We need a new door for our 8 kg front loader: the round porthole door you load the washing through, complete with window, handle and hinge, for the production line and as a spare. Plan on 200,000 a year. It's a mid-priced machine, so cost counts, but this is the part people touch every day. They reach down to it standing up, so put most of the handle above the lock, and let it open wherever along the handle they grab it, with no more than 45 N. A plain push must shut it. It should swing to at least 150 degrees and take 100 N hung anywhere on it when open. People also yank the handle while it's locked, so it has to survive 70 N there.

The cabinet is fixed. From the porthole centre, the hinge side has two M4 countersunk screws 196.5 mm out, 70 mm above and below mid-height, with 4.4 mm locating holes on the same line at 57.5 mm. Opposite, at mid-height, the lock catches a hook 195 mm out and 0.8 mm behind the cabinet face, and lets it go outward. The bellows seals on the window where that is about 300 mm across, and pushes back with 100 N at the lock and about the same at the hinge. The window must reach 110 to 135 mm behind the cabinet face to keep washing out of the bellows. It sees wet detergent and 80 °C.

In front of the cabinet you have 60 mm of depth when it's shut, 520 mm of width with the handle, and 500 mm of height. Keep it under 3.5 kg, so one fitter can hold it and swap it with a screwdriver. We mould and assemble appliance parts. The line has no space for anything that needs time to cure, and visible faces must come out of the tool finished.

The designer's answer:

Heights are measured from the front plane of the door toward the drum. The cabinet face is then at 50.2 mm.

**1. Four load cases size the door**
- Shut: the bellows pushes with 200 N, half on the lock and half on the hinge.
- Opening: the latch must slide off the strike under that 100 N.
- Locked: 70 N on the handle with the latch blocked.
- Open: 100 N on the grip, 209 + 245.5 = 454.5 mm from the pivot, plus 30 N of door at 209 mm. That is 45.5 + 6.3 = about 52 N m of sag.

**2. Clamp a glass bowl between two rings**
- The window is a pressed, tempered glass bowl with a wall of about 5 mm. Clear plastic would be lighter, but zips scratch it and hot detergent attacks polycarbonate.
- Bonding the bowl into one frame would save a moulding, but the adhesive needs time to cure. So an outer frame and an inner ring clamp the 336 mm flange, and eleven screws join them.
- The flange lies on the frame's lip round the opening and on 34 thin ribs outside that. The frame overlaps it by 18 mm and the ring by about 9 mm.
- The six screw bosses above and below the glass stand 0.4 mm low. The ring springs down by that much before it seats, so its own spring holds the glass, not the full force of the screws.
- A rib at the top enters a notch in the flange. It keeps the sloping part of the bowl at the top, where it turns washing back into the drum.
- The hook 195 mm out and the pivot 209 mm out both need a housing round them, which leads to a 450 mm frame.

**3. Put the pivot inside the rim**
- With a pivot in the cabinet face at the same radius, the 16 mm of rim outside it would hit the cabinet after some 40 degrees.
- The pivot therefore lies 22 mm back from the front plane. The corner of the rim is 16 mm outboard of it and 14 mm behind it, so it sweeps a radius of 21.3 mm. The hinge plate begins at 22.5 mm from the pivot and the cabinet at 28.2 mm.
- Two cranked arms, 70 mm apart, reach from the plate through slots in ring and skirt. Each has a 7 mm pivot on both sides, in acetal bushes.
- The sag of 52 N m over 70 mm gives about 740 N per arm. This is the hardest load in the door.
- Flat seats in the frame stop the arms at 170 degrees. A cross wall for each arm stops the door 3 degrees past shut.

**4. A hook whose load passes over its pin**
- The catching face is 31 mm behind the hook's pin and spans 2 mm either side of it, so the bellows has almost no lever to turn the hook free.
- The barb is 4 mm deep. Its nose slopes at 36 degrees, so a push on the door turns the hook aside.
- A double torsion spring of 1.5 mm wire returns it. Two coils of four turns, 7.2 mm in mean diameter, give about 1,030 N mm per radian. Wound 20 degrees, that is about 360 N mm.
- The handle only bears on the hook's tail, so it stays still when the door is pushed shut.

**5. Give the handle its own pin**
- The grip runs from just below the lock up to 34 degrees above it. If it turned on the hook's pin, its upper end would have a lever of only 2 mm (238 × cos 34° = 197 mm, against 195 mm) and would not open the door.
- So the handle has a second pin, turned 16 degrees to lie parallel to the chord of the grip. The lever is 47 mm in the middle and 35 mm at the ends.
- Force: strike friction is 0.3 × 100 N × 31 mm = 930 N mm, and the spring at release adds 490 N mm. On the 20 mm tail that is 71 N. The handle's finger presses there with a 15.7 mm lever, so the hand needs 24 N in the middle and 32 N at the ends, before friction in the pins.
- The stroke is 16 degrees. It turns the hook about 12.8 degrees, or 6.9 mm at the barb, against the 4 mm it must clear.
- The finger lies beyond the lower lever, so a pull presses the pin into the lower bearing and draws it out of the upper one. The lower bearing can be an open saddle. The upper must be a closed eye.

**6. Materials and making at 200,000 a year**
- Outer frame: ABS, injection moulded against a polished cavity. Walls are 2.5 mm, and most ribs behind the front are 1.0 to 1.1 mm at the tip, so the face does not sink. The front is thinned round each boss for the same reason.
- Inner ring: polypropylene with 30% glass fibre, injection moulded. It carries latch, handle and hinge, so it needs the stiffness. Bush pockets and saddle are open toward the front, so they need no slides. The hook pin's holes and the handle's eye take one side core each.
- Handle and finger pad: ABS. The grip is hollowed from behind to keep its walls thin, and the pad closes it by ultrasonic welding, which needs no curing.
- Hinge and hook: zinc die castings. Ribs, cranked arms and pivots come out in one piece. Fixing holes and the hook's eye are drilled.
- Hinge bushes: moulded acetal, four alike.
- Latch spring: stainless wire, formed and stress relieved.
- Latch pins: headed steel wire, zinc plated. One 5 × 54 mm pin serves hook and handle.

**7. Bought parts**
- Glass bowl. Its flange must hold about ±0.3 mm in thickness, because the clamp has only 0.4 mm of spring.
- Eleven 3.9 × 25 mm thread-forming screws.

**8. Order of assembly**
1. Weld the pad into the handle.
2. Lay the ring on its face, set the handle's levers beside their bearings and press in the first pin.
3. Put the hook through its window, add the spring and press in the second pin.
4. Push the bushes on the hinge pivots and press them into the ring's pockets.
5. Lay the frame face down and seat the glass with its notch on the key.
6. Lower the ring assembly. Two forks locate it on two bosses, and ribs of the frame shut in the pins and bushes.
7. Drive the screws, starting at the latch. Swing the hinge aside for the three beneath it.
8. Try handle, hook and swing, and check that the glass does not rattle.

**9. Check against the brief**

| Target | Result | Verdict |
|---|---|---|
| Width 520, height 500 mm | 470.5 and 450 mm | Met |
| 60 mm in front of the cabinet, shut | 50.2 mm; about 60 mm while the handle is pulled | Met with the handle at rest |
| Window 110 to 135 mm behind the cabinet face | 121.8 mm, with its pip | Met |
| Under 3.5 kg | 3.0 kg | Met |
| Opens 150 degrees | 170 degrees | Met |
| Cabinet screws, locating holes, lock, 300 mm seal | Screws 196.5 mm out, 70 mm above and below; pegs 4 to 4.3 mm thick at 57.5 mm; hook 195 mm out, catching 51 − 50.2 = 0.8 mm behind the face; bowl about 297 mm across at the ring's lip and 290 mm at the face | Met |
| Most of the handle above the lock | Grip from 2 degrees below it to 34 degrees above | Met |
| Shuts with a push | Sloped nose, sprung hook | To be tested |
| Bellows push, 100 N each at lock and hinge | Hook, pin and bushes carry more in other cases; creep of the ring is open | To be tested |
| At most 45 N anywhere on the grip | 32 N worked; up to 39 N estimated with pin friction | To be tested |
| 70 N on the locked handle | Sized for 80 N, with little beyond that | To be tested |
| 100 N anywhere on the open door | Holds at the centre; about 75 N estimated at the free edge, which makes 72 N on the grip | Missed at the edge and on the grip |
| 80 °C, wet detergent | Materials chosen for it | To be tested |
| Swap with a screwdriver | Two screws, reached with the door wide open | Met |
| No curing | Screws, press fits, one weld | Met |
| Visible faces finished in the tool | Plastic faces are; the zinc hinge and hook, seen with the door open, are tumbled and passivated | Met for the plastic, missed for the zinc. Question to the buyer: will tumbled zinc do where it shows only with the door open? |
| Cost | Parts, moulds and assembly still to be priced at 200,000 a year | Not costed |

Weak spots, of which the first two must be cured before release (neither cure is in the model yet, which still has the weak arms, seats and bush pockets) and the rest stay open until trial doors settle them:
- At the free edge and on the grip beyond it, the hinge arms and the ring's upper bush pocket both run out of strength. Both must be made strong enough to carry the full 100 N there with a margin. At 75 N on the edge each arm takes (32.6 + 6.3) N m over 70 mm, or about 555 N, against the 740 N needed for the grip. Arms set further apart would take less, but the bush pockets already end about 3 mm short of the screw bosses. Thicker arms, the slots they pass through and stronger seats for the bushes therefore have to be worked out together. 
- The open stop has a short lever. It takes only about 45 N pushed at the free edge of the wide-open door. A knock or a leaning child can exceed that and bring the glass down on someone's feet, so arms, seats and the bush pockets, which take the same force, must be made much stronger. Until then a safe stop is missed. The push it must withstand, and a stop with a longer lever, have to be worked out along with the arms.
- Flex uses up hook travel. With a rough strike, an aged door and a hand at the top of the grip, I estimate 4.4 mm of travel for the 4 mm barb. If the doors show less, the handle's levers and deck must be stiffened.
- The hook hangs about 1.7 mm low from play and bending. The sides of its nose taper by 2 mm each to lead it into the lock, whose mouth has still to be measured against that.
- The glass-filled ring may warp by about 2 mm as moulded. The screws should pull it flat; if the glass is still loose, the mould must be corrected for the warp.

design.py (build123d, millimetres) builds the pieces and their assembly, and ends with product, the parts list, where each made piece names the folder of its shop programs. Its other words: bodies: what moves as one, the first standing still; joins: how the copies of a body hold; joints: a tree, each at 0 in the pose drawn; holds_by: the pair that keeps a setting, or hand, or load; stops: copies that meet at the end of a range; followers: pushed along until they touch; springs: their two ends; order: each copy with the way it comes from, and how far; show: about six seconds of the product at work; stands: false if it is held, hung or bolted down; mounted: what a wall, door or bench holds; part_of: the larger machine; carries: the load of its use; yearly: how many are made in a year; spec: the ratings, loads, sizes and flows of such a product; turn: leaves its place by turning.

FILE: design.py
"""Porthole door of a front-loading washing machine, drum side up: hook at -x, hinge at +x, top of the door at +y."""
from math import atan2, cos, degrees, hypot, radians, sin, sqrt, tan

from build123d import *


WALL, RIB, RIB_DRAFT = 2.5, 1.4, 0.6

# Outer frame
FRAME_R, RIM_Z, SKIRT_FOOT_Z, SKIRT_DRAFT = 225, 36, 8, 2.2
FRONT = [(200, 0, 50), (181, 0, 12), (160, 26, 4)]  # crown and dish of the front: r, z, blend
PORT_R = 150  # viewing port
FRONT_RIB = 1.1  # 0.6 of the wall at its root, so that the front does not sink
SEAT_RIBS, SEAT_RIB_END = 36, 176  # carry and centre the glass
BOSS_D, PILOT_D, RELIEF_D, RELIEF_Z, GUSSET_L = 7.8, 3.1, 4.4, 21.5, 32
MOAT_D, MOAT_WALL = 10, 0.7 * WALL  # the front is thinned round and under each boss against sink
NIP = 0.4  # the screws above and below the glass spring the ring down so far before it seats on their bosses

# Inner ring
RING_R, RING_Z, CROWN = 221.2, 38, 4.5
STEP_R, STEP, OPENING_R, LIP_Z = 174, 2, 159, 39.5
RING_RIB_ANGLES = [side * a for a in (22, 34, 56, 68, 102, 124, 146) for side in (-1, 1)]
WINDOW_X, WINDOW_W = (-208, -197), 12.5
BLOCK_Y, BLOCK_W, BLOCK_Z = 12, 5, 45.5  # buffer beside the hook
RAMP_X, RAMP_Y, RAMP_W, RAMP_DEPTH = (-203, -193), -9.7, 3.4, 3.5  # sunk ramp beside the hook
SLOT_X, SLOT_W = 185.5, 12.2
TIE_X = 6  # ribs either side of the screws at the hinge
FORK_ANGLES, FORK_H = (0, 193), 2  # forks over these two bosses set the ring on the frame

# Screws
SCREW_D, SCREW_L, HEAD_D, HEAD_H = 3.9, 25, 7.4, 3.2
SCREW_R, SCREW_ANGLES = 205, (45, 79, 113, 155, 193, 227, 271, 315)
HINGE_SCREW_PITCH = 62
WELL_D, WELL_Z, CLEAR_D = 9.6, 35, 5  # clearance hole
SCREWS = [(SCREW_R * cos(radians(a)), SCREW_R * sin(radians(a))) for a in SCREW_ANGLES]
SCREWS += [(SCREW_R, n * HINGE_SCREW_PITCH) for n in (-1, 0, 1)]

# Glass bowl
GLASS, FLANGE_R, FLANGE_T, SEAT_Z = 5, 168, 5.3, 28.5
NOTCH_W, NOTCH_DEPTH, PIP_D = 3, 4, 10
FLANGE_Z = SEAT_Z + FLANGE_T
BOWL = [(27, 152, -152, 152), (48, 146, -146, 146), (69, 139, -139, 139), (90, 133, -133, 133), (110, 126, -127, 125),  # z, half width, y from, y to
        (119, 121, -125, 112), (122, 113, -124, 95), (127, 104, -123, 83), (140, 98, -119, 77),
        (156, 90, -112, 70), (166, 79, -104, 58), (170, 65, -93, 42), (171, 45, -74, 22)]

# Hinge, about its pivot, as when the door is shut
PIVOT = (209, 0, 22)
AJAR = 12
SWING, OVERTRAVEL = 170, 3  # degrees to wide open, where a driver passes the rim, and past shut
STOP_SLOPE, STOP_FROM = 45, 12  # the open arms land on seats that point at the pivot, from this radius to the skirt's foot
PLATE_Z, PLATE_TOP, PLATE_L, POCKET_DEPTH = 22.5, 28.2, 151, 2
PLATE_IN, PLATE_WAIST, PLATE_END, PLATE_OUT = -19.5, -16, -4, 8.5  # x of its edges
PLATE_RIM, PLATE_RIB, PAD_D, POCKET_DRAFT = 2, 2.2, 5.4, 6
PADS = [(-15, 29), (3.5, 29), (-16, 42), (1.5, 42)]  # ejector pads, where the ribs meet the rim
FIX_X, FIX_Y, FIX_D, FIX_SINK = -12.5, 70, 4.5, 9  # for ISO 10642 M4 screws into the cabinet
PEG_Y, PEG_D, PEG_H = 57.5, 4, 4
ARM_Y, ARM_W, ARM_T, ARM_DRAFT, DIE_DRAFT = 35, 11, 7.5, 1.2, 2.2
ARM_RISE, THROAT_REACH, THROAT_R, HAUNCH_X = 30, 21, 3, -6
FLUTE_W, FLUTE_X, FLUTE_Z = 2.8, -12.8, 6  # its floor and lower end
TRUNNION_D, TRUNNION_L = 7, 8.2
BUSH_D, BUSH_L, BUSH_END, PLAY = 9.5, 9.5, 1.3, 0.2
POCKET_T, ARCH_AT = 1.8, 5.4  # walls of the ring's pockets, which grip the bushes with no play
CRADLE_Z, CRADLE_YS, CRADLE_TIE_X, SHUT_STOP_X = 20, (3, 8.5, 13.5), 203, 194.5  # the frame's ribs under arms and bushes
BUSH_Y = ARM_W / 2 + PLAY
BUSHES = [(y + side * BUSH_Y, side) for y in (-ARM_Y, ARM_Y) for side in (-1, 1)]

# Latch
PIN_AT = (-195, 0, 20)  # under the catching face, so that the seal's push cannot open it
PIN_D, PIN_L, PIN_HEAD_D, PIN_HEAD_H, POINT_D, POINT_L = 5, 54, 8, 1.8, 3.4, 1.2
PIN_BORE, KNURL_D, KNURL_L = 5.2, 5.25, 3.5  # the bores clear a pin's shank, and only its knurl bites
HOOK_TURN = 16  # degrees
LUG_YS, LUG_T, LUG_R = (-32.5, -8.3, 8.3), 3, 7  # the first holds the pin, the others are the hook's cheeks
PIN_Y = LUG_YS[0] - LUG_T / 2 - PLAY
HOOK_T, SHANK_X, SHANK, CATCH_Z, BARB, NOSE_Z = 7, -6, 4, 31, 4, 40  # x and z from the pin
TIP_X, NOSE_LAND, NOSE_TAPER = -3.5, 1.5, 15  # the tip stands over the shank, and the nose's sides lead it into the lock
HUB_R, HUB_L, HOOK_BORE, TAIL_X, TAIL_TOP, TAIL_T = 5.5, 13, 5.1, -24, 4.5, 4
WIRE, COIL_R, COIL_PITCH, TURNS, BEND_R = 1.5, 3.6, 1.6, 4, 3
BRIDGE_ANGLE, BRIDGE_REACH, COIL_Y, LEG_L, PRELOAD = 20, 14, 11, 18, 20
LEG_Y = COIL_Y + COIL_PITCH * (TURNS + BRIDGE_ANGLE / 360)
LEG_RIB_X, LEG_RIB_T = -180, 2.4  # the beam that joins the hook's lugs to the handle's bearings

# Handle, with the middle of its grip on -x; in the door it is turned by SKEW, so that its pivot lies parallel to the grip's chord
SKEW, HANDLE_SPAN, TAB_SPAN, TAB_R, CORNER_R = -16, 42, 3, 4, 4  # degrees round the rim, and the corners of end tabs and grip
HANDLE_FROM = 180 - HANDLE_SPAN / 2
GRIP_IN, GRIP_OUT, GRIP_Z, GRIP_RISE, GRIP_TOP = 230, 245.5, 1, 4, 13
MARK_D, MARK_R = 5, 239  # ejector marks on the tabs
KNEE_Z, SHOULDER_Z, DECK_Z, SILL_Z = 16, 27, 33, 9  # the sill leaves the pulled handle room to flex
GRIP_WALL, PAD_WALL, END_WALL, SEAM = 1.5, 1.8, 0.4, 0.15  # END_WALL in degrees; the well's walls locate the pad
RIDGE = 0.35  # energy director under the pad
PUSH_X, PUSH_R, PUSH_T = -215, 12, 4  # the rounded finger that bears on the hook's tail, in the door's axes
HANDLE_FRONT = [(FRAME_R - WALL, DECK_Z), (FRAME_R - WALL + 0.15, SHOULDER_Z - 3), (GRIP_IN - 0.8, KNEE_Z - 0.5, 3),
                (GRIP_IN, GRIP_Z, 1), (GRIP_OUT, GRIP_Z + GRIP_RISE)]  # its section on the user's side
AXLE_AT, PULL = (-191, 0, 18), 16
LEVER_YS, LEVER_T, LEVER_GAP = (-29, 20), 3.3, 0.65
EAR_YS = [y + side * ((LEVER_T + LUG_T) / 2 + LEVER_GAP) for y, side in zip(LEVER_YS, (1, -1))]  # the ring's open saddle and its closed eye, between the levers
EAR_Z, REST_Y = AXLE_AT[2] - 1, -8  # a rib of the frame shuts the saddle from below; the rest is in the door's axes
EYE_Z, EYE_W = AXLE_AT[2] - LUG_R, 5.9  # the eye is cored along y, and is so wide that the skewed pin just passes
AXLE_Y = LEVER_YS[1] + LEVER_T / 2 + PLAY
BRACE_X, BRACE_T, BRACE_Z, BRACE_END, DECK_X, DECK_YS = -203, 2.8, 9.5, -61, -210, (-70, 60)


def slope(angle):
    return tan(radians(angle))


def outline(points, plane=Plane.XZ):
    """A closed outline; a third number rounds that corner."""
    with BuildSketch() as sketch:
        with BuildLine():
            Polyline([p[:2] for p in points], close=True)
        make_face()
        for x, y, radius in (p for p in points if len(p) == 3):
            fillet(sketch.vertices().sort_by_distance((x, y, 0))[0], radius)
    return plane * sketch.sketch


def drafted(points, tip, root, draft):
    """A block with this plan at z = tip, growing by its draft toward z = root."""
    way, height = (1 if tip > root else -1), abs(tip - root)
    with BuildPart() as block:
        with BuildSketch():
            Polygon([(x, way * y) for x, y in points][::way], align=None)
            offset(amount=height * slope(draft), kind=Kind.INTERSECTION)
        extrude(amount=height, taper=draft)
    return Plane((0, 0, root), x_dir=(1, 0, 0), z_dir=(0, 0, way)) * block.part


def rib(x0, x1, y0, y1, tip, root, turn=0, draft=RIB_DRAFT):
    """A drafted rib, turned about the door's axis."""
    y0, y1 = sorted((y0, y1))
    return Rot(0, 0, turn) * drafted([(x0, y0), (x1, y0), (x1, y1), (x0, y1)], tip, root, draft)


def web(start, end, thickness, tip, root, draft=RIB_DRAFT):
    """A drafted rib between two points of the plan."""
    dx, dy = end[0] - start[0], end[1] - start[1]
    return Pos(*start) * rib(0, hypot(dx, dy), -thickness / 2, thickness / 2, tip, root, degrees(atan2(dy, dx)), draft)


def post(x, y, d, tip, root, draft=RIB_DRAFT):
    """A drafted round boss or core pin, d across at z = tip."""
    with BuildPart() as cone:
        with Locations(Plane((x, y, tip), z_dir=(0, 0, root - tip))):
            Cone(d / 2, d / 2 + abs(root - tip) * slope(draft), abs(root - tip), align=(Align.CENTER, Align.CENTER, Align.MIN))
    return cone.part


def rod(at, d, y0, y1):
    """A round bar along y, on the axis through at."""
    with BuildPart() as bar:
        with Locations((at[0], (y0 + y1) / 2, at[2])):
            Cylinder(d / 2, abs(y1 - y0), rotation=(90, 0, 0))
    return bar.part


def fan(inset, tip, root, draft=RIB_DRAFT):
    """The handle's angle less inset degrees at each end, as a block that grows from z = tip toward z = root."""
    start, end, reach = HANDLE_FROM + inset, HANDLE_FROM + HANDLE_SPAN - inset, GRIP_OUT + 30
    corners = [(OPENING_R, start), (reach, start), (reach, end), (OPENING_R, end)]
    return drafted([(r * cos(radians(a)), r * sin(radians(a))) for r, a in corners], tip, root, draft)


def ring_top(r):
    return RING_Z + CROWN * (RING_R - r) / (RING_R - STEP_R)


def skirt_r(z):
    return FRAME_R - (RIM_Z - z) * slope(SKIRT_DRAFT)


def frame_skin(top):
    """Section of all that lies within the frame's show face, up to top."""
    port = PORT_R - 10
    return outline([(skirt_r(top), top), (skirt_r(SKIRT_FOOT_Z), SKIRT_FOOT_Z, 4), *FRONT, (port, FRONT[-1][1]), (port, top)])


def frame_room(wall):
    """All that lies behind a front of this wall."""
    with BuildPart() as room:
        with BuildSketch(Plane.XZ):
            add(Plane.XZ.to_local_coords(frame_skin(RIM_Z + 10)))
            offset(amount=-wall)
        revolve(axis=Axis.Z)
    return room.part


def saddle(at, d, y0, y1, draft=0):
    """A round seat along y, open toward the front, that narrows by its draft from y0 to y1."""
    r = d / 2
    with BuildPart() as seat:
        with BuildSketch(Plane((at[0], y0, at[2]), x_dir=(0, 0, 1), z_dir=(0, y1 - y0, 0))):
            Circle(r)
            Polygon((0, r), (-r, 1.1 * r), (-r, -1.1 * r), (0, -r), align=None)
        extrude(amount=abs(y1 - y0), taper=draft)
    return seat.part


def make_outer_frame():
    """The white front: a dished shell whose inside holds the glass, the screws and the hinge's stops."""
    (px, _, pz), t, boss_z = PIVOT, FRONT_RIB / 2, WELL_Z - WALL
    rise = ARM_RISE - OVERTRAVEL
    shut_stop_z = pz + (px - SHUT_STOP_X) * slope(rise) - ARM_T / 2 / cos(radians(rise))
    floors = [(x, y, (hypot(x, y) - FRONT[0][0]) / 3) for x, y in SCREWS]
    with BuildPart() as moats:
        add([post(x, y, MOAT_D, z - 1, z + 2 * WALL, 15) for x, y, z in floors])
        add(frame_room(MOAT_WALL), mode=Mode.INTERSECT)
    with BuildPart() as hollow:
        add([frame_room(WALL), moats.part])
        ribs = []
        for n in range(SEAT_RIBS):  # stepped ribs carry and centre the glass; the first one keys its notch
            turn, nose = (90 + n * 360 / SEAT_RIBS) % 360, FLANGE_R + 0.6 - (NOTCH_DEPTH if n == 0 else 0)
            if min(turn, 360 - turn) != 360 / SEAT_RIBS:  # the cradles stand there
                ribs += [rib(OPENING_R, nose + 2, 0.05 - t, t - 0.05, SEAT_Z, 0, turn), rib(nose, SEAT_RIB_END, -t, t, FLANGE_Z - 1, 0, turn)]
        for x, y in SCREWS:  # bosses, tied to the skirt; the one behind the handle has its gusset under the handle's pin
            turn = degrees(atan2(y, x))
            ribs += [post(x, y, BOSS_D, boss_z - (NIP if abs(y) > FRAME_R / 2 else 0), 0),
                     rib(FRAME_R - GUSSET_L if y else SEAT_RIB_END - 1, FRAME_R, -t, t, AXLE_AT[2] - PIN_D if turn > HANDLE_FROM + SKEW else CRADLE_Z, 0, turn)]
        for y in (-ARM_Y, ARM_Y):  # cradle ribs run from skirt to dish: two behind each sill, two under each bush
            ribs += [rib(PORT_R + 5, FRAME_R, y + side * at - t, y + side * at + t, CRADLE_Z, 0) for at in CRADLE_YS for side in (-1, 1)]
            ribs.append(rib(SHUT_STOP_X - RIB, SHUT_STOP_X, y - ARM_W / 2 + 1, y + ARM_W / 2 - 1, shut_stop_z, 0))
        ribs.append(rib(CRADLE_TIE_X - t, CRADLE_TIE_X + t, -HINGE_SCREW_PITCH, HINGE_SCREW_PITCH, CRADLE_Z - 0.5, 0))  # ties them to the three bosses
        ribs += [rib(-FRAME_R, DECK_X + 2, LEVER_YS[0] - RIB / 2, LEVER_YS[0] + RIB / 2, AXLE_AT[2] - LUG_R, 0, SKEW),  # stops the handle at the lever next to the hook
                 rib(AXLE_AT[0] - PIN_D, AXLE_AT[0] + PIN_D, EAR_YS[0] - t, EAR_YS[0] + t, EAR_Z - 0.4, 0, SKEW)]  # shuts its saddle
        for (x, _, z), y, turn in ((PIN_AT, PIN_Y - PIN_HEAD_H - 1.5, 0), (AXLE_AT, AXLE_Y + PIN_HEAD_H + 1.5, SKEW)):  # keep the two pins in
            ribs.append(rib(x - PIN_D, x + PIN_D, y - t, y + t, z + 2, 0, turn))
        add(ribs, mode=Mode.SUBTRACT)
    with BuildPart() as gap:
        add(Rot(0, 0, SKEW) * fan(-0.25, SILL_Z, 2 * RIM_Z))
        add(post(0, 0, 2 * (FRAME_R - 9), 2 * RIM_Z, 0), mode=Mode.SUBTRACT)
    with BuildPart() as notch:  # for an arm, in the skirt and in the ribs behind it
        add(rib(SLOT_X, FRAME_R + 5, 0.2 - SLOT_W / 2, SLOT_W / 2 - 0.2, 0, RIM_Z + 1))
        seat = [(px + r * cos(radians(STOP_SLOPE)), pz - r * sin(radians(STOP_SLOPE))) for r in (STOP_FROM, 2 * STOP_FROM)]
        extrude(outline([(px - ARM_T, CRADLE_Z + 1), (px - ARM_T / 2, pz - ARM_T / 2 - 1), *seat, (2 * FRAME_R, RIM_Z + 1), (px - ARM_T, RIM_Z + 1)]), SLOT_W, both=True, mode=Mode.INTERSECT)
        fillet(notch.edges().filter_by(lambda e: e.center().Z < seat[0][1] and abs(e.center().Y) > 1 and e.length < 2 * STOP_FROM and e.center().X < FRAME_R), 0.6)
    with BuildPart() as frame:
        revolve(frame_skin(RIM_Z), Axis.Z)
        add(hollow.part, mode=Mode.SUBTRACT)
        Cylinder(PORT_R, 4 * RIM_Z, mode=Mode.SUBTRACT)
        add([post(x, y, PILOT_D - 0.15, z + MOAT_WALL + 0.7, RIM_Z, 0.5) for x, y, z in floors], mode=Mode.SUBTRACT)
        add([post(x, y, RELIEF_D, RELIEF_Z, RIM_Z) for x, y in SCREWS], mode=Mode.SUBTRACT)
        add([Location((px, y, pz), (-90 * side, 0, 0)) * post(0, 0, BUSH_D, 0, BUSH_L, -RIB_DRAFT) for y, side in BUSHES], mode=Mode.SUBTRACT)
        add(Rot(0, 0, SKEW) * rod(AXLE_AT, PIN_BORE, *LEVER_YS), mode=Mode.SUBTRACT)
        with Locations((0, -ARM_Y), (0, ARM_Y)):
            add(notch.part, mode=Mode.SUBTRACT)
        add(gap.part, mode=Mode.SUBTRACT)
    return frame.part


def ring_skin(bottom):
    """Section of all that lies under the ring's show face, down to bottom; its outer and inner walls lean 3 degrees."""
    top, lean = RING_Z + CROWN, slope(3)
    return outline([(RING_R + (RING_Z - bottom) * lean, bottom), (RING_R, RING_Z), (STEP_R, top), (STEP_R - STEP, top - STEP),
                    (OPENING_R, LIP_Z), (OPENING_R - (LIP_Z - bottom) * lean, bottom)])


def ring_buffer():
    return rib(*WINDOW_X, BLOCK_Y - BLOCK_W / 2, BLOCK_Y + BLOCK_W / 2, BLOCK_Z, RING_Z, draft=1)


def ring_recesses():
    """The screw wells and the sunk ramp."""
    (x0, x1), top = RAMP_X, ring_top(-RAMP_X[0])
    with BuildPart() as recesses:
        add(rib(x0 - 2, x1, RAMP_Y - RAMP_W / 2, RAMP_Y + RAMP_W / 2, WELL_Z, top + 2, draft=1.5))
        floor = outline([(x0 - 10, top + RAMP_DEPTH), (x1, top - RAMP_DEPTH), (x1 + 2, top - RAMP_DEPTH), (x1 + 2, 0), (x0 - 10, 0)])
        extrude(floor, -2 * RAMP_Y, mode=Mode.SUBTRACT)
        add([post(x, y, WELL_D, WELL_Z, top + 2, 1) for x, y in SCREWS])
    return recesses.part


def skewed(x, y, z=0):
    """A place in the axes of the handle's pivot, in the door's."""
    return tuple(Vector(x, y, z).rotate(Axis.Z, SKEW))


def eye_bore():
    """The oval hole, along y, in which the upper end of the handle's pin turns."""
    with BuildPart() as bore:
        with BuildSketch(Plane(skewed(AXLE_AT[0], EAR_YS[1], AXLE_AT[2]), x_dir=(1, 0, 0), z_dir=(0, 1, 0))):
            SlotOverall(EYE_W, PIN_BORE)
        extrude(amount=LUG_T, both=True)
    return bore.part

def make_inner_ring():
    """The blue-grey back: it clamps the glass, and carries the latch, the handle and the hinge bushes."""
    (px, _, pz), ax, hx = PIN_AT, AXLE_AT[0], PIVOT[0]
    (wx0, wx1), top, beam_z, pocket_z = WINDOW_X, RING_Z + CROWN, pz + COIL_R + WIRE / 2, CRADLE_Z + 0.4
    upper, (sx, sy) = SCREWS[3:5]  # either side of the latch
    under, end = top - STEP - WALL, BUSH_L + PLAY / 2
    with BuildPart() as ring:
        ribs = [rib(px - LUG_R, LEG_RIB_X + 1.5, y - LUG_T / 2, y + LUG_T / 2, pz - LUG_R, top) for y in LUG_YS]  # latch lugs
        ribs += [rib(-RING_R, -PORT_R + 10, y - RIB / 2, y + RIB / 2, FLANGE_Z + 0.4, top) for y in LUG_YS]  # carry them on to edge and lip
        ribs += [rib(ax - LUG_R, LEG_RIB_X + 2, y - LUG_T / 2, y + LUG_T / 2, z, top, SKEW) for y, z in zip(EAR_YS, (EAR_Z, EYE_Z))]  # the pulled handle presses into the saddle and hangs in the eye
        ribs += [rib(-RING_R, PUSH_X + 2, REST_Y - 1.6, REST_Y + 0.8, DECK_Z, top),  # the handle rests on this one
                 rib(LEG_RIB_X - LEG_RIB_T / 2, LEG_RIB_X + LEG_RIB_T / 2, LUG_YS[0], skewed(ax + 3.5, EAR_YS[1])[1], beam_z, top),  # the spring's legs press on this
                 web(skewed(ax, EAR_YS[1]), upper, LUG_T - 1, WELL_Z - 0.5, top),  # and this bridges the upper lever
                 rib(RAMP_X[0] + 2.3, RAMP_X[1] + 1.8, RAMP_Y - RAMP_W, RAMP_Y + 1, FLANGE_Z + 0.5, top)]  # under the ramp
        for x, y in ((LEG_RIB_X, LUG_YS[0]), (px - LUG_R + 1.2, LUG_YS[1])):  # tie the lugs to their screw
            short = WELL_D / 2 / hypot(x - sx, y - sy)
            ribs.append(web((x, y), (sx + (x - sx) * short, sy + (y - sy) * short), RIB, beam_z, top))
        ribs += [rib(SLOT_X - POCKET_T, RING_R, y - SLOT_W / 2 - 1, y + SLOT_W / 2 + 1, pocket_z, top) for y in (-ARM_Y, ARM_Y)]  # close the hinge slots
        for y, side in BUSHES:  # a pocket: two side walls, and an arch between the slot's wall and an end wall, which both run on to the lip
            for x0, x1 in ((-BUSH_D / 2 - POCKET_T, 0.2 - BUSH_D / 2), (BUSH_D / 2 - 0.2, BUSH_D / 2 + POCKET_T)):
                ribs.append(rib(hx + x0, hx + x1, y + side, y + side * (end + 1), pocket_z, top))
            ribs.append(rib(hx - BUSH_D / 2 - 1, RING_R, y + side * ARCH_AT, y + side * (ARCH_AT + POCKET_T), pocket_z, top))
            for at in (SLOT_W / 2 - BUSH_Y + 0.2, end - 0.1):
                y0, y1 = y + side * at, y + side * (at + POCKET_T)
                ribs += [rib(sqrt((FLANGE_R + 3) ** 2 - y0 ** 2), RING_R, y0, y1, pocket_z, top), rib(PORT_R - 5, SLOT_X, y0 + side * 0.1, y1 - side * 0.1, FLANGE_Z + 0.4, top)]
        wall = BUSH_Y + end + 1
        for y0, y1 in ((-HINGE_SCREW_PITCH - 1, -ARM_Y - wall), (wall - ARM_Y, ARM_Y - wall), (ARM_Y + wall, HINGE_SCREW_PITCH + 1)):  # tie the pockets to their screws
            ribs += [rib(x - 0.9, x + 0.9, y0, y1, pocket_z, top) for x in (SCREW_R - TIE_X, SCREW_R + TIE_X)]
        ribs += [rib(SCREW_R - 2.5, SCREW_R + 2.5, side * (BOSS_D + PLAY) / 2, side * (BOSS_D / 2 + POCKET_T), WELL_Z - WALL - FORK_H, WELL_Z - WALL + 0.5, turn)
                 for turn in FORK_ANGLES for side in (-1, 1)]
        ribs += [rib(OPENING_R + 1, RING_R - 1, -RIB / 2, RIB / 2, FLANGE_Z + 0.4, top, turn) for turn in RING_RIB_ANGLES]
        ribs += [post(x, y, WELL_D + 3.6, WELL_Z - WALL, top) for x, y in SCREWS]
        add(ribs)
        revolve(outline([(RING_R - 0.4, 0), (RING_R, FLANGE_Z), (RING_R - 1, RING_Z - 1), (STEP_R, top - 1), (STEP_R - 1, under + 1), (OPENING_R + 1, LIP_Z - 1), (OPENING_R + 1, 0)]), Axis.Z, mode=Mode.INTERSECT)
        # the face, with an outer edge and an inner lip that presses on the glass
        inside = outline([(RING_R - 1.9, FLANGE_Z), (RING_R - 2, RING_Z - WALL, 0.8), (STEP_R + 1, top - WALL), (STEP_R - 1, under), (OPENING_R + 2.2, LIP_Z - WALL + 0.2, 0.8), (OPENING_R + 2.1, FLANGE_Z)])
        revolve(ring_skin(FLANGE_Z) - inside, Axis.Z)
        add(ring_buffer())
        add(rib(wx0 + 1.6, wx1 - 1.6, BLOCK_Y - 0.8, BLOCK_Y + 0.8, BLOCK_Z - 2, WELL_Z, draft=1), mode=Mode.SUBTRACT)
        add(ring_recesses(), mode=Mode.SUBTRACT)
        with Locations([(x, y, WELL_Z) for x, y in SCREWS]):
            Cylinder(CLEAR_D / 2, 4 * WALL, mode=Mode.SUBTRACT)
        add(rib(wx0, wx1, -WINDOW_W / 2, WINDOW_W / 2, top, WELL_Z, draft=1), mode=Mode.SUBTRACT)
        add([rib(SLOT_X, FRAME_R, y - SLOT_W / 2, y + SLOT_W / 2, top, 0) for y in (-ARM_Y, ARM_Y)], mode=Mode.SUBTRACT)
        add([saddle(PIVOT, BUSH_D, y, y + side * end, RIB_DRAFT) for y, side in BUSHES], mode=Mode.SUBTRACT)
        add(rod(PIN_AT, PIN_BORE, PIN_Y, LUG_YS[-1] + LUG_T), mode=Mode.SUBTRACT)
        add(Rot(0, 0, SKEW) * saddle(AXLE_AT, PIN_BORE, LEVER_YS[0], 0), mode=Mode.SUBTRACT)
        add(eye_bore(), mode=Mode.SUBTRACT)
    return ring.part


def bowl_body(inset=0, drop=0):
    eased = [[a + (b - a) * f for a, b in zip(p, q)] for p, q in zip(BOWL, BOWL[1:]) for f in (0.25, 0.75)]
    with BuildPart() as body:
        for z, half, y0, y1 in eased:
            with BuildSketch(Plane.XY.offset(z - drop)):
                with Locations((0, (y0 + y1) / 2)):
                    Ellipse(half - inset, (y1 - y0) / 2 - inset)
        loft()
    return body.part


def make_glass_bowl():
    with BuildPart() as bowl:
        add(bowl_body())
        revolve(outline([(0, SEAT_Z), (FLANGE_R, SEAT_Z, 2), (FLANGE_R, FLANGE_Z, 2), (0, FLANGE_Z)]), Axis.Z)
        add(bowl_body(GLASS - 1.5, GLASS), mode=Mode.SUBTRACT)
        with Locations((0, FLANGE_R, SEAT_Z)):
            Box(NOTCH_W, 2 * NOTCH_DEPTH, 4 * FLANGE_T, mode=Mode.SUBTRACT)
        add(post(0, 0, PIP_D / 2, BOWL[-1][0] + 1, BOWL[-1][0] - 1, 55))
    return bowl.part


def plate_outline(inset=0):
    end, waist = PLATE_L / 2, ARM_Y - ARM_W / 2 - 1
    with BuildSketch() as plate:
        with BuildLine():
            Polyline((PLATE_IN, -waist), (PLATE_IN, -end), (PLATE_END, -end))
            ThreePointArc((PLATE_END, -end), (PLATE_OUT, 0), (PLATE_END, end))
            Polyline((PLATE_END, end), (PLATE_IN, end), (PLATE_IN, waist))
            ThreePointArc((PLATE_IN, waist), (PLATE_WAIST, 0), (PLATE_IN, -waist))
        make_face()
        if inset:
            offset(amount=-inset, kind=Kind.INTERSECTION)
        else:
            fillet(plate.vertices().filter_by(lambda v: abs(v.Y) > end - 1), 2.5)
    return plate.sketch


def above_plate():
    """All that lies above the plate's underside, which is drafted both ways from the parting."""
    reach = PLATE_L
    lift = PLATE_Z + reach * slope(DIE_DRAFT)
    with BuildPart() as room:
        extrude(outline([(-reach, lift), (0, PLATE_Z), (reach, lift), (reach, reach), (-reach, reach)]), reach, both=True)
    return room.part


def arm_bands():
    """The two bands in which the arms lie, widest at the parting."""
    sides = [(x, ARM_W / 2 - abs(x) * slope(ARM_DRAFT)) for x in (PLATE_IN - 2, 0, ARM_T)]
    with BuildPart() as bands:
        for y in (-ARM_Y, ARM_Y):
            extrude(outline([(x, y + w) for x, w in sides] + [(x, y - w) for x, w in reversed(sides)], Plane.XY), PLATE_TOP, both=True)
    return bands.part


def hinge_casting():
    """A cross-ribbed plate with two pegs, and two cranked arms that end in trunnions."""
    rise, stop, r, back = radians(ARM_RISE), radians(SWING - STOP_SLOPE), ARM_T / 2, PLATE_IN + 0.3
    centre = ((PADS[0][0] + PADS[1][0]) / 2, 0)
    pads = [centre] + [(x, side * y) for x, y in PADS for side in (-1, 1)]
    pegs = [(FIX_X, -PEG_Y), (FIX_X, PEG_Y)]
    floor = PLATE_TOP - POCKET_DEPTH
    with BuildPart() as tray:
        extrude(plate_outline(PLATE_RIM), POCKET_DEPTH, taper=POCKET_DRAFT)
    with BuildPart() as pockets:
        add(Location((0, 0, PLATE_TOP), (180, 0, 0)) * tray.part)
        webs = [post(x, y, PAD_D, PLATE_TOP + 0.5, floor - 0.5, POCKET_DRAFT) for x, y in pads + pegs]
        for side in (-1, 1):
            for y in (side * ARM_Y, side * FIX_Y):  # solid over the arms and round the fixing holes
                webs.append(rib(2 * PLATE_IN, 2 * PLATE_OUT, y - ARM_W / 2, y + ARM_W / 2, PLATE_TOP + 0.5, floor - 0.5, draft=POCKET_DRAFT))
            for (x0, y0), (x1, y1) in ((centre, PADS[0]), (centre, PADS[1]), ((FIX_X, PEG_Y), PADS[3]), ((FIX_X, PEG_Y), (FIX_X, FIX_Y))):
                webs.append(web((x0, side * y0), (x1, side * y1), PLATE_RIB, PLATE_TOP + 0.5, floor - 0.5, POCKET_DRAFT))
        add(webs, mode=Mode.SUBTRACT)
        fillet(pockets.edges().group_by(Axis.Z)[0], 0.35)
    with BuildPart() as arms:
        crank = outline([(back, PLATE_Z + 1.5), (back, -back * tan(rise) - r / cos(rise), 7), (-r * sin(rise), -r * cos(rise)), (0, r), (ARM_T * cos(stop), ARM_T * sin(stop), 4),
                         (THROAT_REACH * cos(stop), THROAT_REACH * sin(stop), THROAT_R), (HAUNCH_X, PLATE_Z - 1.5, 8), (r - 1, PLATE_Z + 0.3), (r - 1, PLATE_Z + 1.5)])
        extrude(crank, PLATE_L / 2, both=True)
        add(rod((0, 0, 0), ARM_T, -PLATE_L / 2, PLATE_L / 2))
        add(arm_bands(), mode=Mode.INTERSECT)
        for y in (-ARM_Y, ARM_Y):  # a flute cores knee and haunch, and is shallow in the throat between them
            flute = rib(0.8 - PLATE_Z, -FLUTE_Z, y - FLUTE_W / 2, y + FLUTE_W / 2, FLUTE_X, 0, draft=DIE_DRAFT)
            add(Rot(0, 90, 0) * flute.fillet(0.8, flute.edges()), mode=Mode.SUBTRACT)
    with BuildPart() as trunnion:
        Cylinder(TRUNNION_D / 2, ARM_W + 2 * TRUNNION_L, rotation=(90, 0, 0))
        chamfer(trunnion.edges().filter_by(GeomType.CIRCLE), 0.6)
    with BuildPart() as hinge:
        extrude(Pos(0, 0, PLATE_Z - 0.5) * plate_outline(), PLATE_TOP - PLATE_Z + 0.5, taper=DIE_DRAFT)
        add(above_plate(), mode=Mode.INTERSECT)
        add(pockets.part, mode=Mode.SUBTRACT)
        add([post(x, y, PAD_D - 1.4, PLATE_TOP - 0.3, PLATE_TOP + 1, 10) for x, y in pads], mode=Mode.SUBTRACT)  # ejector marks
        add([post(x, y, PEG_D, PLATE_TOP + PEG_H, PLATE_TOP, DIE_DRAFT) for x, y in pegs])
        chamfer(hinge.edges().group_by(Axis.Z)[-1], 0.5)
        add(arms.part)
        with Locations((0, -ARM_Y), (0, ARM_Y)):
            add(trunnion.part)
    return hinge.part


def make_hinge():
    with BuildPart() as hinge:
        add(hinge_casting())
        with Locations([Plane((FIX_X, y, PLATE_Z - FIX_X * slope(DIE_DRAFT)), z_dir=(0, 0, -1)) for y in (-FIX_Y, FIX_Y)]):
            CounterSinkHole(FIX_D / 2, FIX_SINK / 2, 2 * (PLATE_TOP - PLATE_Z), counter_sink_angle=90)
    return hinge.part


def make_hinge_bush():
    bore, depth = (TRUNNION_D + PLAY) / 2, BUSH_L - BUSH_END
    with BuildPart() as bush:
        revolve(outline([(bore + 0.4, 0), (BUSH_D / 2, 0), (BUSH_D / 2 - BUSH_L * slope(RIB_DRAFT), BUSH_L, 0.6), (0, BUSH_L), (0, depth), (bore, depth, 0.3), (bore + 0.08, 0.4)]), Axis.Z)
    return bush.part


def bridge_place():
    """Where the spring's bridge crosses the hook's tail: x and z from the pin."""
    a = radians(BRIDGE_ANGLE)
    return -COIL_R * sin(a) - BRIDGE_REACH * cos(a), COIL_R * cos(a) - BRIDGE_REACH * sin(a)


def hook_casting():
    """A bell crank: the barbed shank catches in the lock, and the tail lies between the spring and the handle."""
    front, foot = SHANK_X + SHANK, CATCH_Z + NOSE_LAND
    with BuildSketch() as side:
        add(outline([(1, 3), (front - 1, 11, 8), (front, CATCH_Z, 0.4), (front + BARB, CATCH_Z, 0.3), (front + BARB, foot), (TIP_X, NOSE_Z, 0.8),
                     (SHANK_X, foot), (SHANK_X - 1, TAIL_TOP, 2), (TAIL_X, TAIL_TOP, 1), (TAIL_X, TAIL_TOP - TAIL_T, 1), (-2, -4)], Plane.XY))
        Circle(HUB_R)
        with Locations(bridge_place()):  # groove for the spring
            Circle(WIRE / 2, mode=Mode.SUBTRACT)
    with BuildPart() as hook:
        extrude(side.sketch, HOOK_T / 2, taper=1.2)
        with BuildSketch(Plane.XY.offset(HOOK_T / 2 - 1)):
            Circle(HUB_R - 1)
        extrude(amount=(HUB_L - HOOK_T) / 2 + 1, taper=2)
        with Locations(Location((0, foot, HOOK_T / 2), (-NOSE_TAPER, 0, 0))):  # the nose's sloping side, and its dimple
            Box(NOSE_Z, NOSE_Z, HOOK_T, align=(Align.CENTER, Align.CENTER, Align.MIN), mode=Mode.SUBTRACT)
            add(drafted([(SHANK_X + 1.6, 0.9), (front + BARB - 2.6, 0.9), (TIP_X, NOSE_Z - foot - 3)], -0.5, 0.3, 25), mode=Mode.SUBTRACT)
        core = post(SHANK_X - 1, 1.2, 3, 1.2, HOOK_T, 5)  # hollows the root of the tail
        add(core.fillet(0.6, core.edges().filter_by(GeomType.CIRCLE)), mode=Mode.SUBTRACT)
        add(post(0, 0, HOOK_BORE - 0.7, 0, HUB_L, 2), mode=Mode.SUBTRACT)
        mirror(about=Plane.XY)
    return hook.part


def make_hook():
    with BuildPart() as hook:
        add(hook_casting())
        Cylinder(HOOK_BORE / 2, 2 * HUB_L, mode=Mode.SUBTRACT)
    return hook.part


def make_latch_spring():
    """Double torsion spring as fitted, wound PRELOAD degrees past its free shape; its close-wound coils are plain rings"""
    a, (bx, bz), half = radians(BRIDGE_ANGLE), bridge_place(), WIRE / 2 + 0.03
    x, z = -COIL_R * sin(a), COIL_R * cos(a)
    with BuildPart() as spring:
        with BuildLine() as bridge:
            FilletPolyline((x, COIL_Y, z), (bx, COIL_Y, bz), (bx, -COIL_Y, bz), (x, -COIL_Y, z), radius=BEND_R)
        with BuildSketch(Plane(bridge.wire() @ 0, z_dir=bridge.wire() % 0)):
            Circle(WIRE / 2)
        sweep(path=bridge.wire())
        with BuildSketch():
            with Locations([(COIL_R, side * (COIL_Y + LEG_Y) / 2) for side in (-1, 1)]):
                RectangleRounded(2 * half, LEG_Y - COIL_Y + 2 * half, WIRE / 3)
        revolve(axis=Axis.Y)
        with BuildSketch(Plane.YZ):
            with Locations((LEG_Y, COIL_R), (-LEG_Y, COIL_R)):
                Circle(WIRE / 2)
        extrude(amount=LEG_L)
    return spring.part


def make_latch_pin():
    """One carries the hook, one the handle. The knurl under the head is drawn smooth at its crests"""
    r, head, knurl = PIN_D / 2, PIN_HEAD_D / 2, KNURL_D / 2
    with BuildPart() as pin:
        revolve(outline([(0, -PIN_HEAD_H), (head, -PIN_HEAD_H, 0.6), (head, 0, 0.3), (knurl, 0, 0.2), (knurl, KNURL_L), (r, KNURL_L + 0.5),
                         (r, PIN_L - POINT_L), (POINT_D / 2, PIN_L), (0, PIN_L)]), Axis.Z)
    return pin.part


def grip_floor(r):
    return GRIP_Z + WALL + GRIP_RISE * (r - GRIP_IN) / (GRIP_OUT - GRIP_IN)


def grip_section(points):
    return Rot(0, 0, HANDLE_FROM - 1) * outline(points)


def end_corners(shape):
    """The upright edges at the outer corners of a grip's ends."""
    upright = shape.edges().filter_by(lambda e: abs((e % 0.5).Z) > 0.95)
    return upright.sort_by(lambda e: hypot(e.center().X, e.center().Y))[-2:]

def make_handle():
    """A curved grip outside the rim, on two levers; a finger near its lower end presses the hook's tail."""
    (ax, _, az), (y0, y1), push_z = AXLE_AT, LEVER_YS, PIN_AT[2] + TAIL_TOP
    foot, rim, low = GRIP_IN + WALL, GRIP_OUT - 0.4, az - LUG_R / cos(radians(PULL))
    well, heel = rim - GRIP_WALL, [(-r, low + (ax + r) * slope(PULL) + 0.5) for r in (FRAME_R - 6, GRIP_IN)]
    with BuildPart() as truss:  # under the deck; it carries the hand's torque to the finger
        webs = [(y1, (BRACE_X, BRACE_END)), (y0, (-FRAME_R, y1)), (y1, (-FRAME_R, y0)), (y0, (7 - FRAME_R, BRACE_END + 6))]
        add([web((BRACE_X, y), end, BRACE_T, BRACE_Z - 1, DECK_Z) for y, end in webs])
        extrude(outline([(ax, DECK_Z), (ax, BRACE_Z), (BRACE_X - BRACE_T, BRACE_Z), *heel, (-GRIP_IN, DECK_Z)]), GRIP_OUT, both=True, mode=Mode.INTERSECT)
        under = [(BRACE_END - 2, 0), (y0 - LEVER_T, 0), (y0 - LEVER_T, BRACE_Z + 1), (BRACE_END + 13, push_z + 1.5), (BRACE_END - 2, push_z + 1.5)]
        extrude(outline(under, Plane.YZ), FRAME_R, dir=(-1, 0, 0), mode=Mode.SUBTRACT)  # clears spring and tail
    with BuildPart() as levers:
        add([rib(-GRIP_IN, ax + LUG_R, y - LEVER_T / 2, y + LEVER_T / 2, az - LUG_R - 1, DECK_Z) for y in LEVER_YS])
        side = outline([(ax + LUG_R, DECK_Z), (ax + LUG_R - 0.4, low - (LUG_R - 0.4) * slope(PULL), LUG_R - 1), (-GRIP_IN, low + (ax + GRIP_IN) * slope(PULL)), (-GRIP_IN, DECK_Z)])
        extrude(side, GRIP_OUT, both=True, mode=Mode.INTERSECT)
        add([truss.part, rib(-FRAME_R, BRACE_X, DECK_YS[0], y1, DECK_Z - WALL, DECK_Z), rib(-FRAME_R, DECK_X, y1, DECK_YS[1], DECK_Z - WALL, DECK_Z)])  # the deck
        revolve(grip_section([(OPENING_R, 0), (GRIP_IN, 0), (GRIP_IN, KNEE_Z), (FRAME_R - 1, SHOULDER_Z - 2), (FRAME_R - 1, RIM_Z), (OPENING_R, RIM_Z)]), Axis.Z, HANDLE_SPAN, mode=Mode.INTERSECT)
        add(rod(AXLE_AT, PIN_BORE, -PIN_L, PIN_L), mode=Mode.SUBTRACT)
    with BuildPart() as finger:
        add(rib(1 - FRAME_R, PUSH_X + 4, -PUSH_T / 2, PUSH_T / 2, push_z - 1, DECK_Z))
        add(rod((PUSH_X, 0, push_z + PUSH_R), 2 * PUSH_R, -PUSH_T, PUSH_T), mode=Mode.INTERSECT)
    with BuildPart() as hollow:
        revolve(grip_section([(GRIP_IN, 0), (well - 0.1, 0), (well + 0.1, KNEE_Z), (GRIP_IN, KNEE_Z)]), Axis.Z, HANDLE_SPAN + 2)
        add(fan(TAB_SPAN + END_WALL, 0, RIM_Z), mode=Mode.INTERSECT)
        fillet(end_corners(hollow), CORNER_R - GRIP_WALL)
    with BuildPart() as grip:
        revolve(grip_section([(GRIP_IN + 1, GRIP_Z + 1.5), (rim, GRIP_Z + GRIP_RISE + 1), (rim - 0.2, GRIP_TOP), (rim - 6, GRIP_TOP - 1, 10), (GRIP_IN + 1, GRIP_TOP - 3.5)]), Axis.Z, HANDLE_SPAN + 2)
        add(fan(TAB_SPAN, RIM_Z, 0), mode=Mode.INTERSECT)
        fillet(end_corners(grip), CORNER_R)
        fillet(grip.edges().sort_by(Axis.Z)[-1], 0.6)
        add(hollow.part, mode=Mode.SUBTRACT)
    with BuildPart() as handle:
        # front shell, and the wall that closes the gap in the skirt
        back = [(GRIP_OUT - 0.1, grip_floor(GRIP_OUT - 0.1)), (foot, grip_floor(foot), 0.3), (foot - 0.4, KNEE_Z, 5), (FRAME_R, SHOULDER_Z, 3), (FRAME_R - 0.3, RIM_Z - 1), (FRAME_R - WALL + 0.2, RIM_Z - 1)]
        revolve(grip_section(HANDLE_FRONT + back), Axis.Z, HANDLE_SPAN + 2)
        add(fan(0, RIM_Z, 0), mode=Mode.INTERSECT)
        fillet(handle.edges().filter_by(lambda e: e.length < 2 * WALL and hypot(e.center().X, e.center().Y) > rim), TAB_R)
        for turn in (HANDLE_FROM + TAB_SPAN / 2, HANDLE_FROM + HANDLE_SPAN - TAB_SPAN / 2):
            on_tab = Rot(0, 0, turn) * Location((MARK_R, 0, grip_floor(MARK_R)), (0, -degrees(atan2(GRIP_RISE, GRIP_OUT - GRIP_IN)), 0))
            add(on_tab * post(0, 0, MARK_D, -0.2, 0.5, 30), mode=Mode.SUBTRACT)
        add([grip.part, levers.part, Rot(0, 0, -SKEW) * finger.part])
    return handle.part


def make_finger_pad():
    """Closes the hollow back of the grip, where the fingers pull. It is drawn as moulded, on the two ridges that the weld melts"""
    r0, r1 = GRIP_IN + WALL + SEAM, GRIP_OUT - 0.4 - GRIP_WALL - SEAM
    ends = TAB_SPAN + END_WALL + degrees(2 * SEAM / GRIP_OUT)

    def crown(inset):
        return [(r1 - inset - 0.1, GRIP_TOP + 0.2 - inset), (r1 - 4, GRIP_TOP - 0.2 - inset, 8), (r0 + inset + 0.1, GRIP_TOP - 3 - 0.5 * inset, 0.6)]

    with BuildPart() as hollow:
        revolve(grip_section([(r0 + PAD_WALL - 0.05, 0), (r1 - PAD_WALL + 0.05, 0), *crown(PAD_WALL)]), Axis.Z, HANDLE_SPAN + 2)
        add(fan(ends + END_WALL, GRIP_TOP, 0), mode=Mode.INTERSECT)
        fillet(end_corners(hollow), CORNER_R - GRIP_WALL - PAD_WALL)
    with BuildPart() as pad:
        ridges = [(r + dr, grip_floor(r + dr) + up) for r in (r0 + PAD_WALL / 2, r1 - PAD_WALL / 2) for dr, up in ((-0.45, RIDGE), (-0.1, 0), (0.1, 0), (0.45, RIDGE))]
        revolve(grip_section([(r0, grip_floor(r0) + RIDGE), *ridges, (r1, grip_floor(r1) + RIDGE), *crown(0)]), Axis.Z, HANDLE_SPAN + 2)
        add(fan(ends + 0.05, GRIP_TOP + 1, 0), mode=Mode.INTERSECT)
        fillet(end_corners(pad), CORNER_R - GRIP_WALL)
        fillet(pad.edges().sort_by(Axis.Z)[-1], 0.6)
        add(hollow.part, mode=Mode.SUBTRACT)
    return pad.part


def make_screw():
    with BuildPart() as screw:
        revolve(outline([(0, -SCREW_L), (0.4, -SCREW_L), (SCREW_D / 2, 3 - SCREW_L), (SCREW_D / 2, 0), (HEAD_D / 2, 0), (HEAD_D / 2, HEAD_H, 1.7), (0, HEAD_H)]), Axis.Z)
        with BuildSketch(Plane.XY.offset(HEAD_H)):  # six-lobe recess
            Circle(1.9)
            with PolarLocations(2.05, 6):
                Circle(0.65, mode=Mode.SUBTRACT)
        extrude(amount=-2, mode=Mode.SUBTRACT)
    return screw.part


if __name__ == "__main__":
    bush, pin, screw = make_hinge_bush(), make_latch_pin(), make_screw()
    assembly = Compound(children=[
        Location() * make_outer_frame(),  # Outer frame-1
        Location() * make_glass_bowl(),  # Glass bowl-1
        Location() * make_inner_ring(),  # Inner ring-1
        Location(PIVOT, (0, AJAR, 0)) * make_hinge(),  # Hinge-1
        *[Location((PIVOT[0], y, PIVOT[2]), (-90 * side, 0, 0)) * bush for y, side in BUSHES],  # Hinge bush
        Location((0, 0, 0), (0, 0, SKEW)) * make_handle(),  # Handle-1
        Location((0, 0, 0), (0, 0, SKEW)) * make_finger_pad(),  # Finger pad-1
        Location(PIN_AT, (90, 0, 0)) * make_hook(),  # Hook-1
        Location(PIN_AT) * make_latch_spring(),  # Latch spring-1
        Location((PIN_AT[0], PIN_Y, PIN_AT[2]), (-90, 0, 0)) * pin,  # Latch pin-1
        Location(skewed(AXLE_AT[0], AXLE_Y, AXLE_AT[2]), (90, SKEW, 0)) * pin,  # Latch pin-2
        *[Location((x, y, WELL_Z)) * screw for x, y in SCREWS],  # Screw
    ])

BUSH_COPIES = [f"Hinge bush-{n + 1}" for n in range(len(BUSHES))]
SCREW_COPIES = [f"Screw-{n + 1}" for n in range(len(SCREWS))]
product = {
    "name": "Washing machine door",
    "yearly": 200000,
    "pieces": {
        "Outer frame": {"folder": "outer_frame", "material": "ABS", "finish": "#f1f1ec plastic"},
        "Inner ring": {"folder": "inner_ring", "material": "PP-GF30", "finish": "#a9bbd2 plastic"},
        "Handle": {"folder": "handle", "material": "ABS", "finish": "#f1f1ec plastic"},
        "Finger pad": {"folder": "finger_pad", "material": "ABS", "finish": "#f1f1ec plastic"},
        "Hinge": {"folder": "hinge", "material": "zinc", "finish": "zinc"},
        "Hinge bush": {"folder": "hinge_bush", "material": "acetal (POM)", "finish": "white plastic"},
        "Hook": {"folder": "hook", "material": "zinc", "finish": "zinc"},
        "Latch spring": {"folder": "latch_spring", "material": "stainless spring steel 301", "finish": "stainless steel"},
        "Latch pin": {"folder": "latch_pin", "material": "cold-heading steel C10C", "finish": "zinc steel"},
        "Glass bowl": {"bought": "pressed, tempered soda-lime door glass 336 x 142", "finish": "clear", "material": "glass"},
        "Screw": {"bought": f"TAPPING {SCREW_D}x{SCREW_L}"},
    },
    "bodies": {
        "hinge": ["Hinge-1"],
        "door": ["Outer frame-1", "Inner ring-1", "Glass bowl-1", "Latch pin-1", "Latch spring-1", *BUSH_COPIES, *SCREW_COPIES],
        "handle": ["Handle-1", "Finger pad-1", "Latch pin-2"],
        "hook": ["Hook-1"],
    },
    "joins": [["Latch pin-1", "Inner ring-1", "press"], ["Latch pin-2", "Handle-1", "press"],  # by their knurls
              ["Finger pad-1", "Handle-1", "weld"]],  # ultrasonic
    "joints": [
        {"name": "swing", "type": "hinge", "on": "hinge", "moves": "door", "at": PIVOT, "axis": [0, -1, 0],
         "range": [-AJAR - OVERTRAVEL, SWING - AJAR], "holds_by": "hand"},
        {"name": "pull", "type": "hinge", "on": "door", "moves": "handle", "at": skewed(*AXLE_AT), "axis": skewed(0, -1), "range": [0, PULL]},
        {"name": "latch", "type": "hinge", "on": "door", "moves": "hook", "at": PIN_AT, "axis": [0, -1, 0], "range": [0, HOOK_TURN]},
    ],
    "followers": [{"joint": "latch", "between": ["Hook-1", "Handle-1"], "toward": -1}],
    "stops": [
        {"joint": "swing", "at": -AJAR - OVERTRAVEL, "between": ["Hinge-1", "Outer frame-1"]},
        {"joint": "swing", "at": SWING - AJAR, "between": ["Hinge-1", "Outer frame-1"]},
        {"joint": "pull", "at": 0, "between": ["Handle-1", "Inner ring-1"]},
        {"joint": "pull", "at": PULL, "between": ["Handle-1", "Outer frame-1"]},
    ],
    "springs": [{"copy": "Latch spring-1", "from": ["door", [LEG_RIB_X, LEG_Y, PIN_AT[2] + COIL_R]],
                 "to": ["hook", [PIN_AT[0] + bridge_place()[0], 0, PIN_AT[2] + bridge_place()[1]]]}],
    "order": [
        {"put": ["Outer frame-1"]},
        {"put": ["Glass bowl-1"], "from": [0, 0, 1], "travel": 40},
        {"group": "ring", "steps": [
            {"put": ["Inner ring-1"]},
            {"group": "grip", "steps": [
                {"put": ["Handle-1"]},
                {"put": ["Finger pad-1"], "from": [0, 0, 1], "travel": 40}]},
            {"put": ["@grip"], "from": [0, 0, -1], "travel": 40},
            {"put": ["Latch pin-2"], "from": skewed(0, 1), "travel": PIN_L + 5},
            {"put": ["Hook-1"], "path": [[0, 0, -2 * BARB], [-BARB - 1, 0, 0], [0, 0, -60]]},
            {"put": ["Latch spring-1"], "from": [0, 0, -1], "travel": 30},
            {"put": ["Latch pin-1"], "from": [0, -1, 0], "travel": PIN_L + 5},
            {"group": "bushed hinge", "steps": [
                {"put": ["Hinge-1"]},
                *[{"put": [name], "from": [0, side, 0], "travel": BUSH_L} for name, (y, side) in zip(BUSH_COPIES, BUSHES)]]},
            {"put": ["@bushed hinge"], "turn": {"at": PIVOT, "axis": [0, 1, 0], "angle": 100}, "from": [0, 0, -1], "travel": 60}]},
        {"put": ["@ring"], "from": [0, 0, 1], "travel": 180},
        {"put": SCREW_COPIES[:len(SCREW_ANGLES)], "from": [0, 0, 1], "travel": 30},
        {"put": SCREW_COPIES[len(SCREW_ANGLES):], "from": [0, 0, 1], "travel": 30},  # the hinge is first swung open, off these three
    ],
    "show": [{"move": {"swing": -AJAR}, "seconds": 0.6}, {"move": {"pull": PULL}, "seconds": 0.8}, {"move": {"swing": 20}, "seconds": 0.6},
             {"move": {"pull": 0, "swing": 110}, "seconds": 1.6}, {"move": {"swing": -AJAR}, "seconds": 2}, {"move": {"swing": 0}, "seconds": 0.4}],
    "carries": [{"on": ["Outer frame-1"], "newtons": 100, "way": [0, -1, 0]}],
    "spec": {
        "size": [FRAME_R + GRIP_OUT, 2 * FRAME_R, 170], "grams": 3000,
        "work": [{"drive": "pull", "by": "hand", "out": "latch", "travel": 12, "newtons": 860}],
        "loads": [{"on": "Hook-1", "newtons": 100, "way": [0, 0, 1], "at": [PIN_AT[0], 0, PIN_AT[2] + CATCH_Z]}, {"joint": "pull", "newtons": 80}],
    },
    "stands": False,
    "mounted": ["Hinge-1"],  # the strike that holds the hook, the bellows and the two M4 screws are the machine's
    "part_of": "washing machine",
}
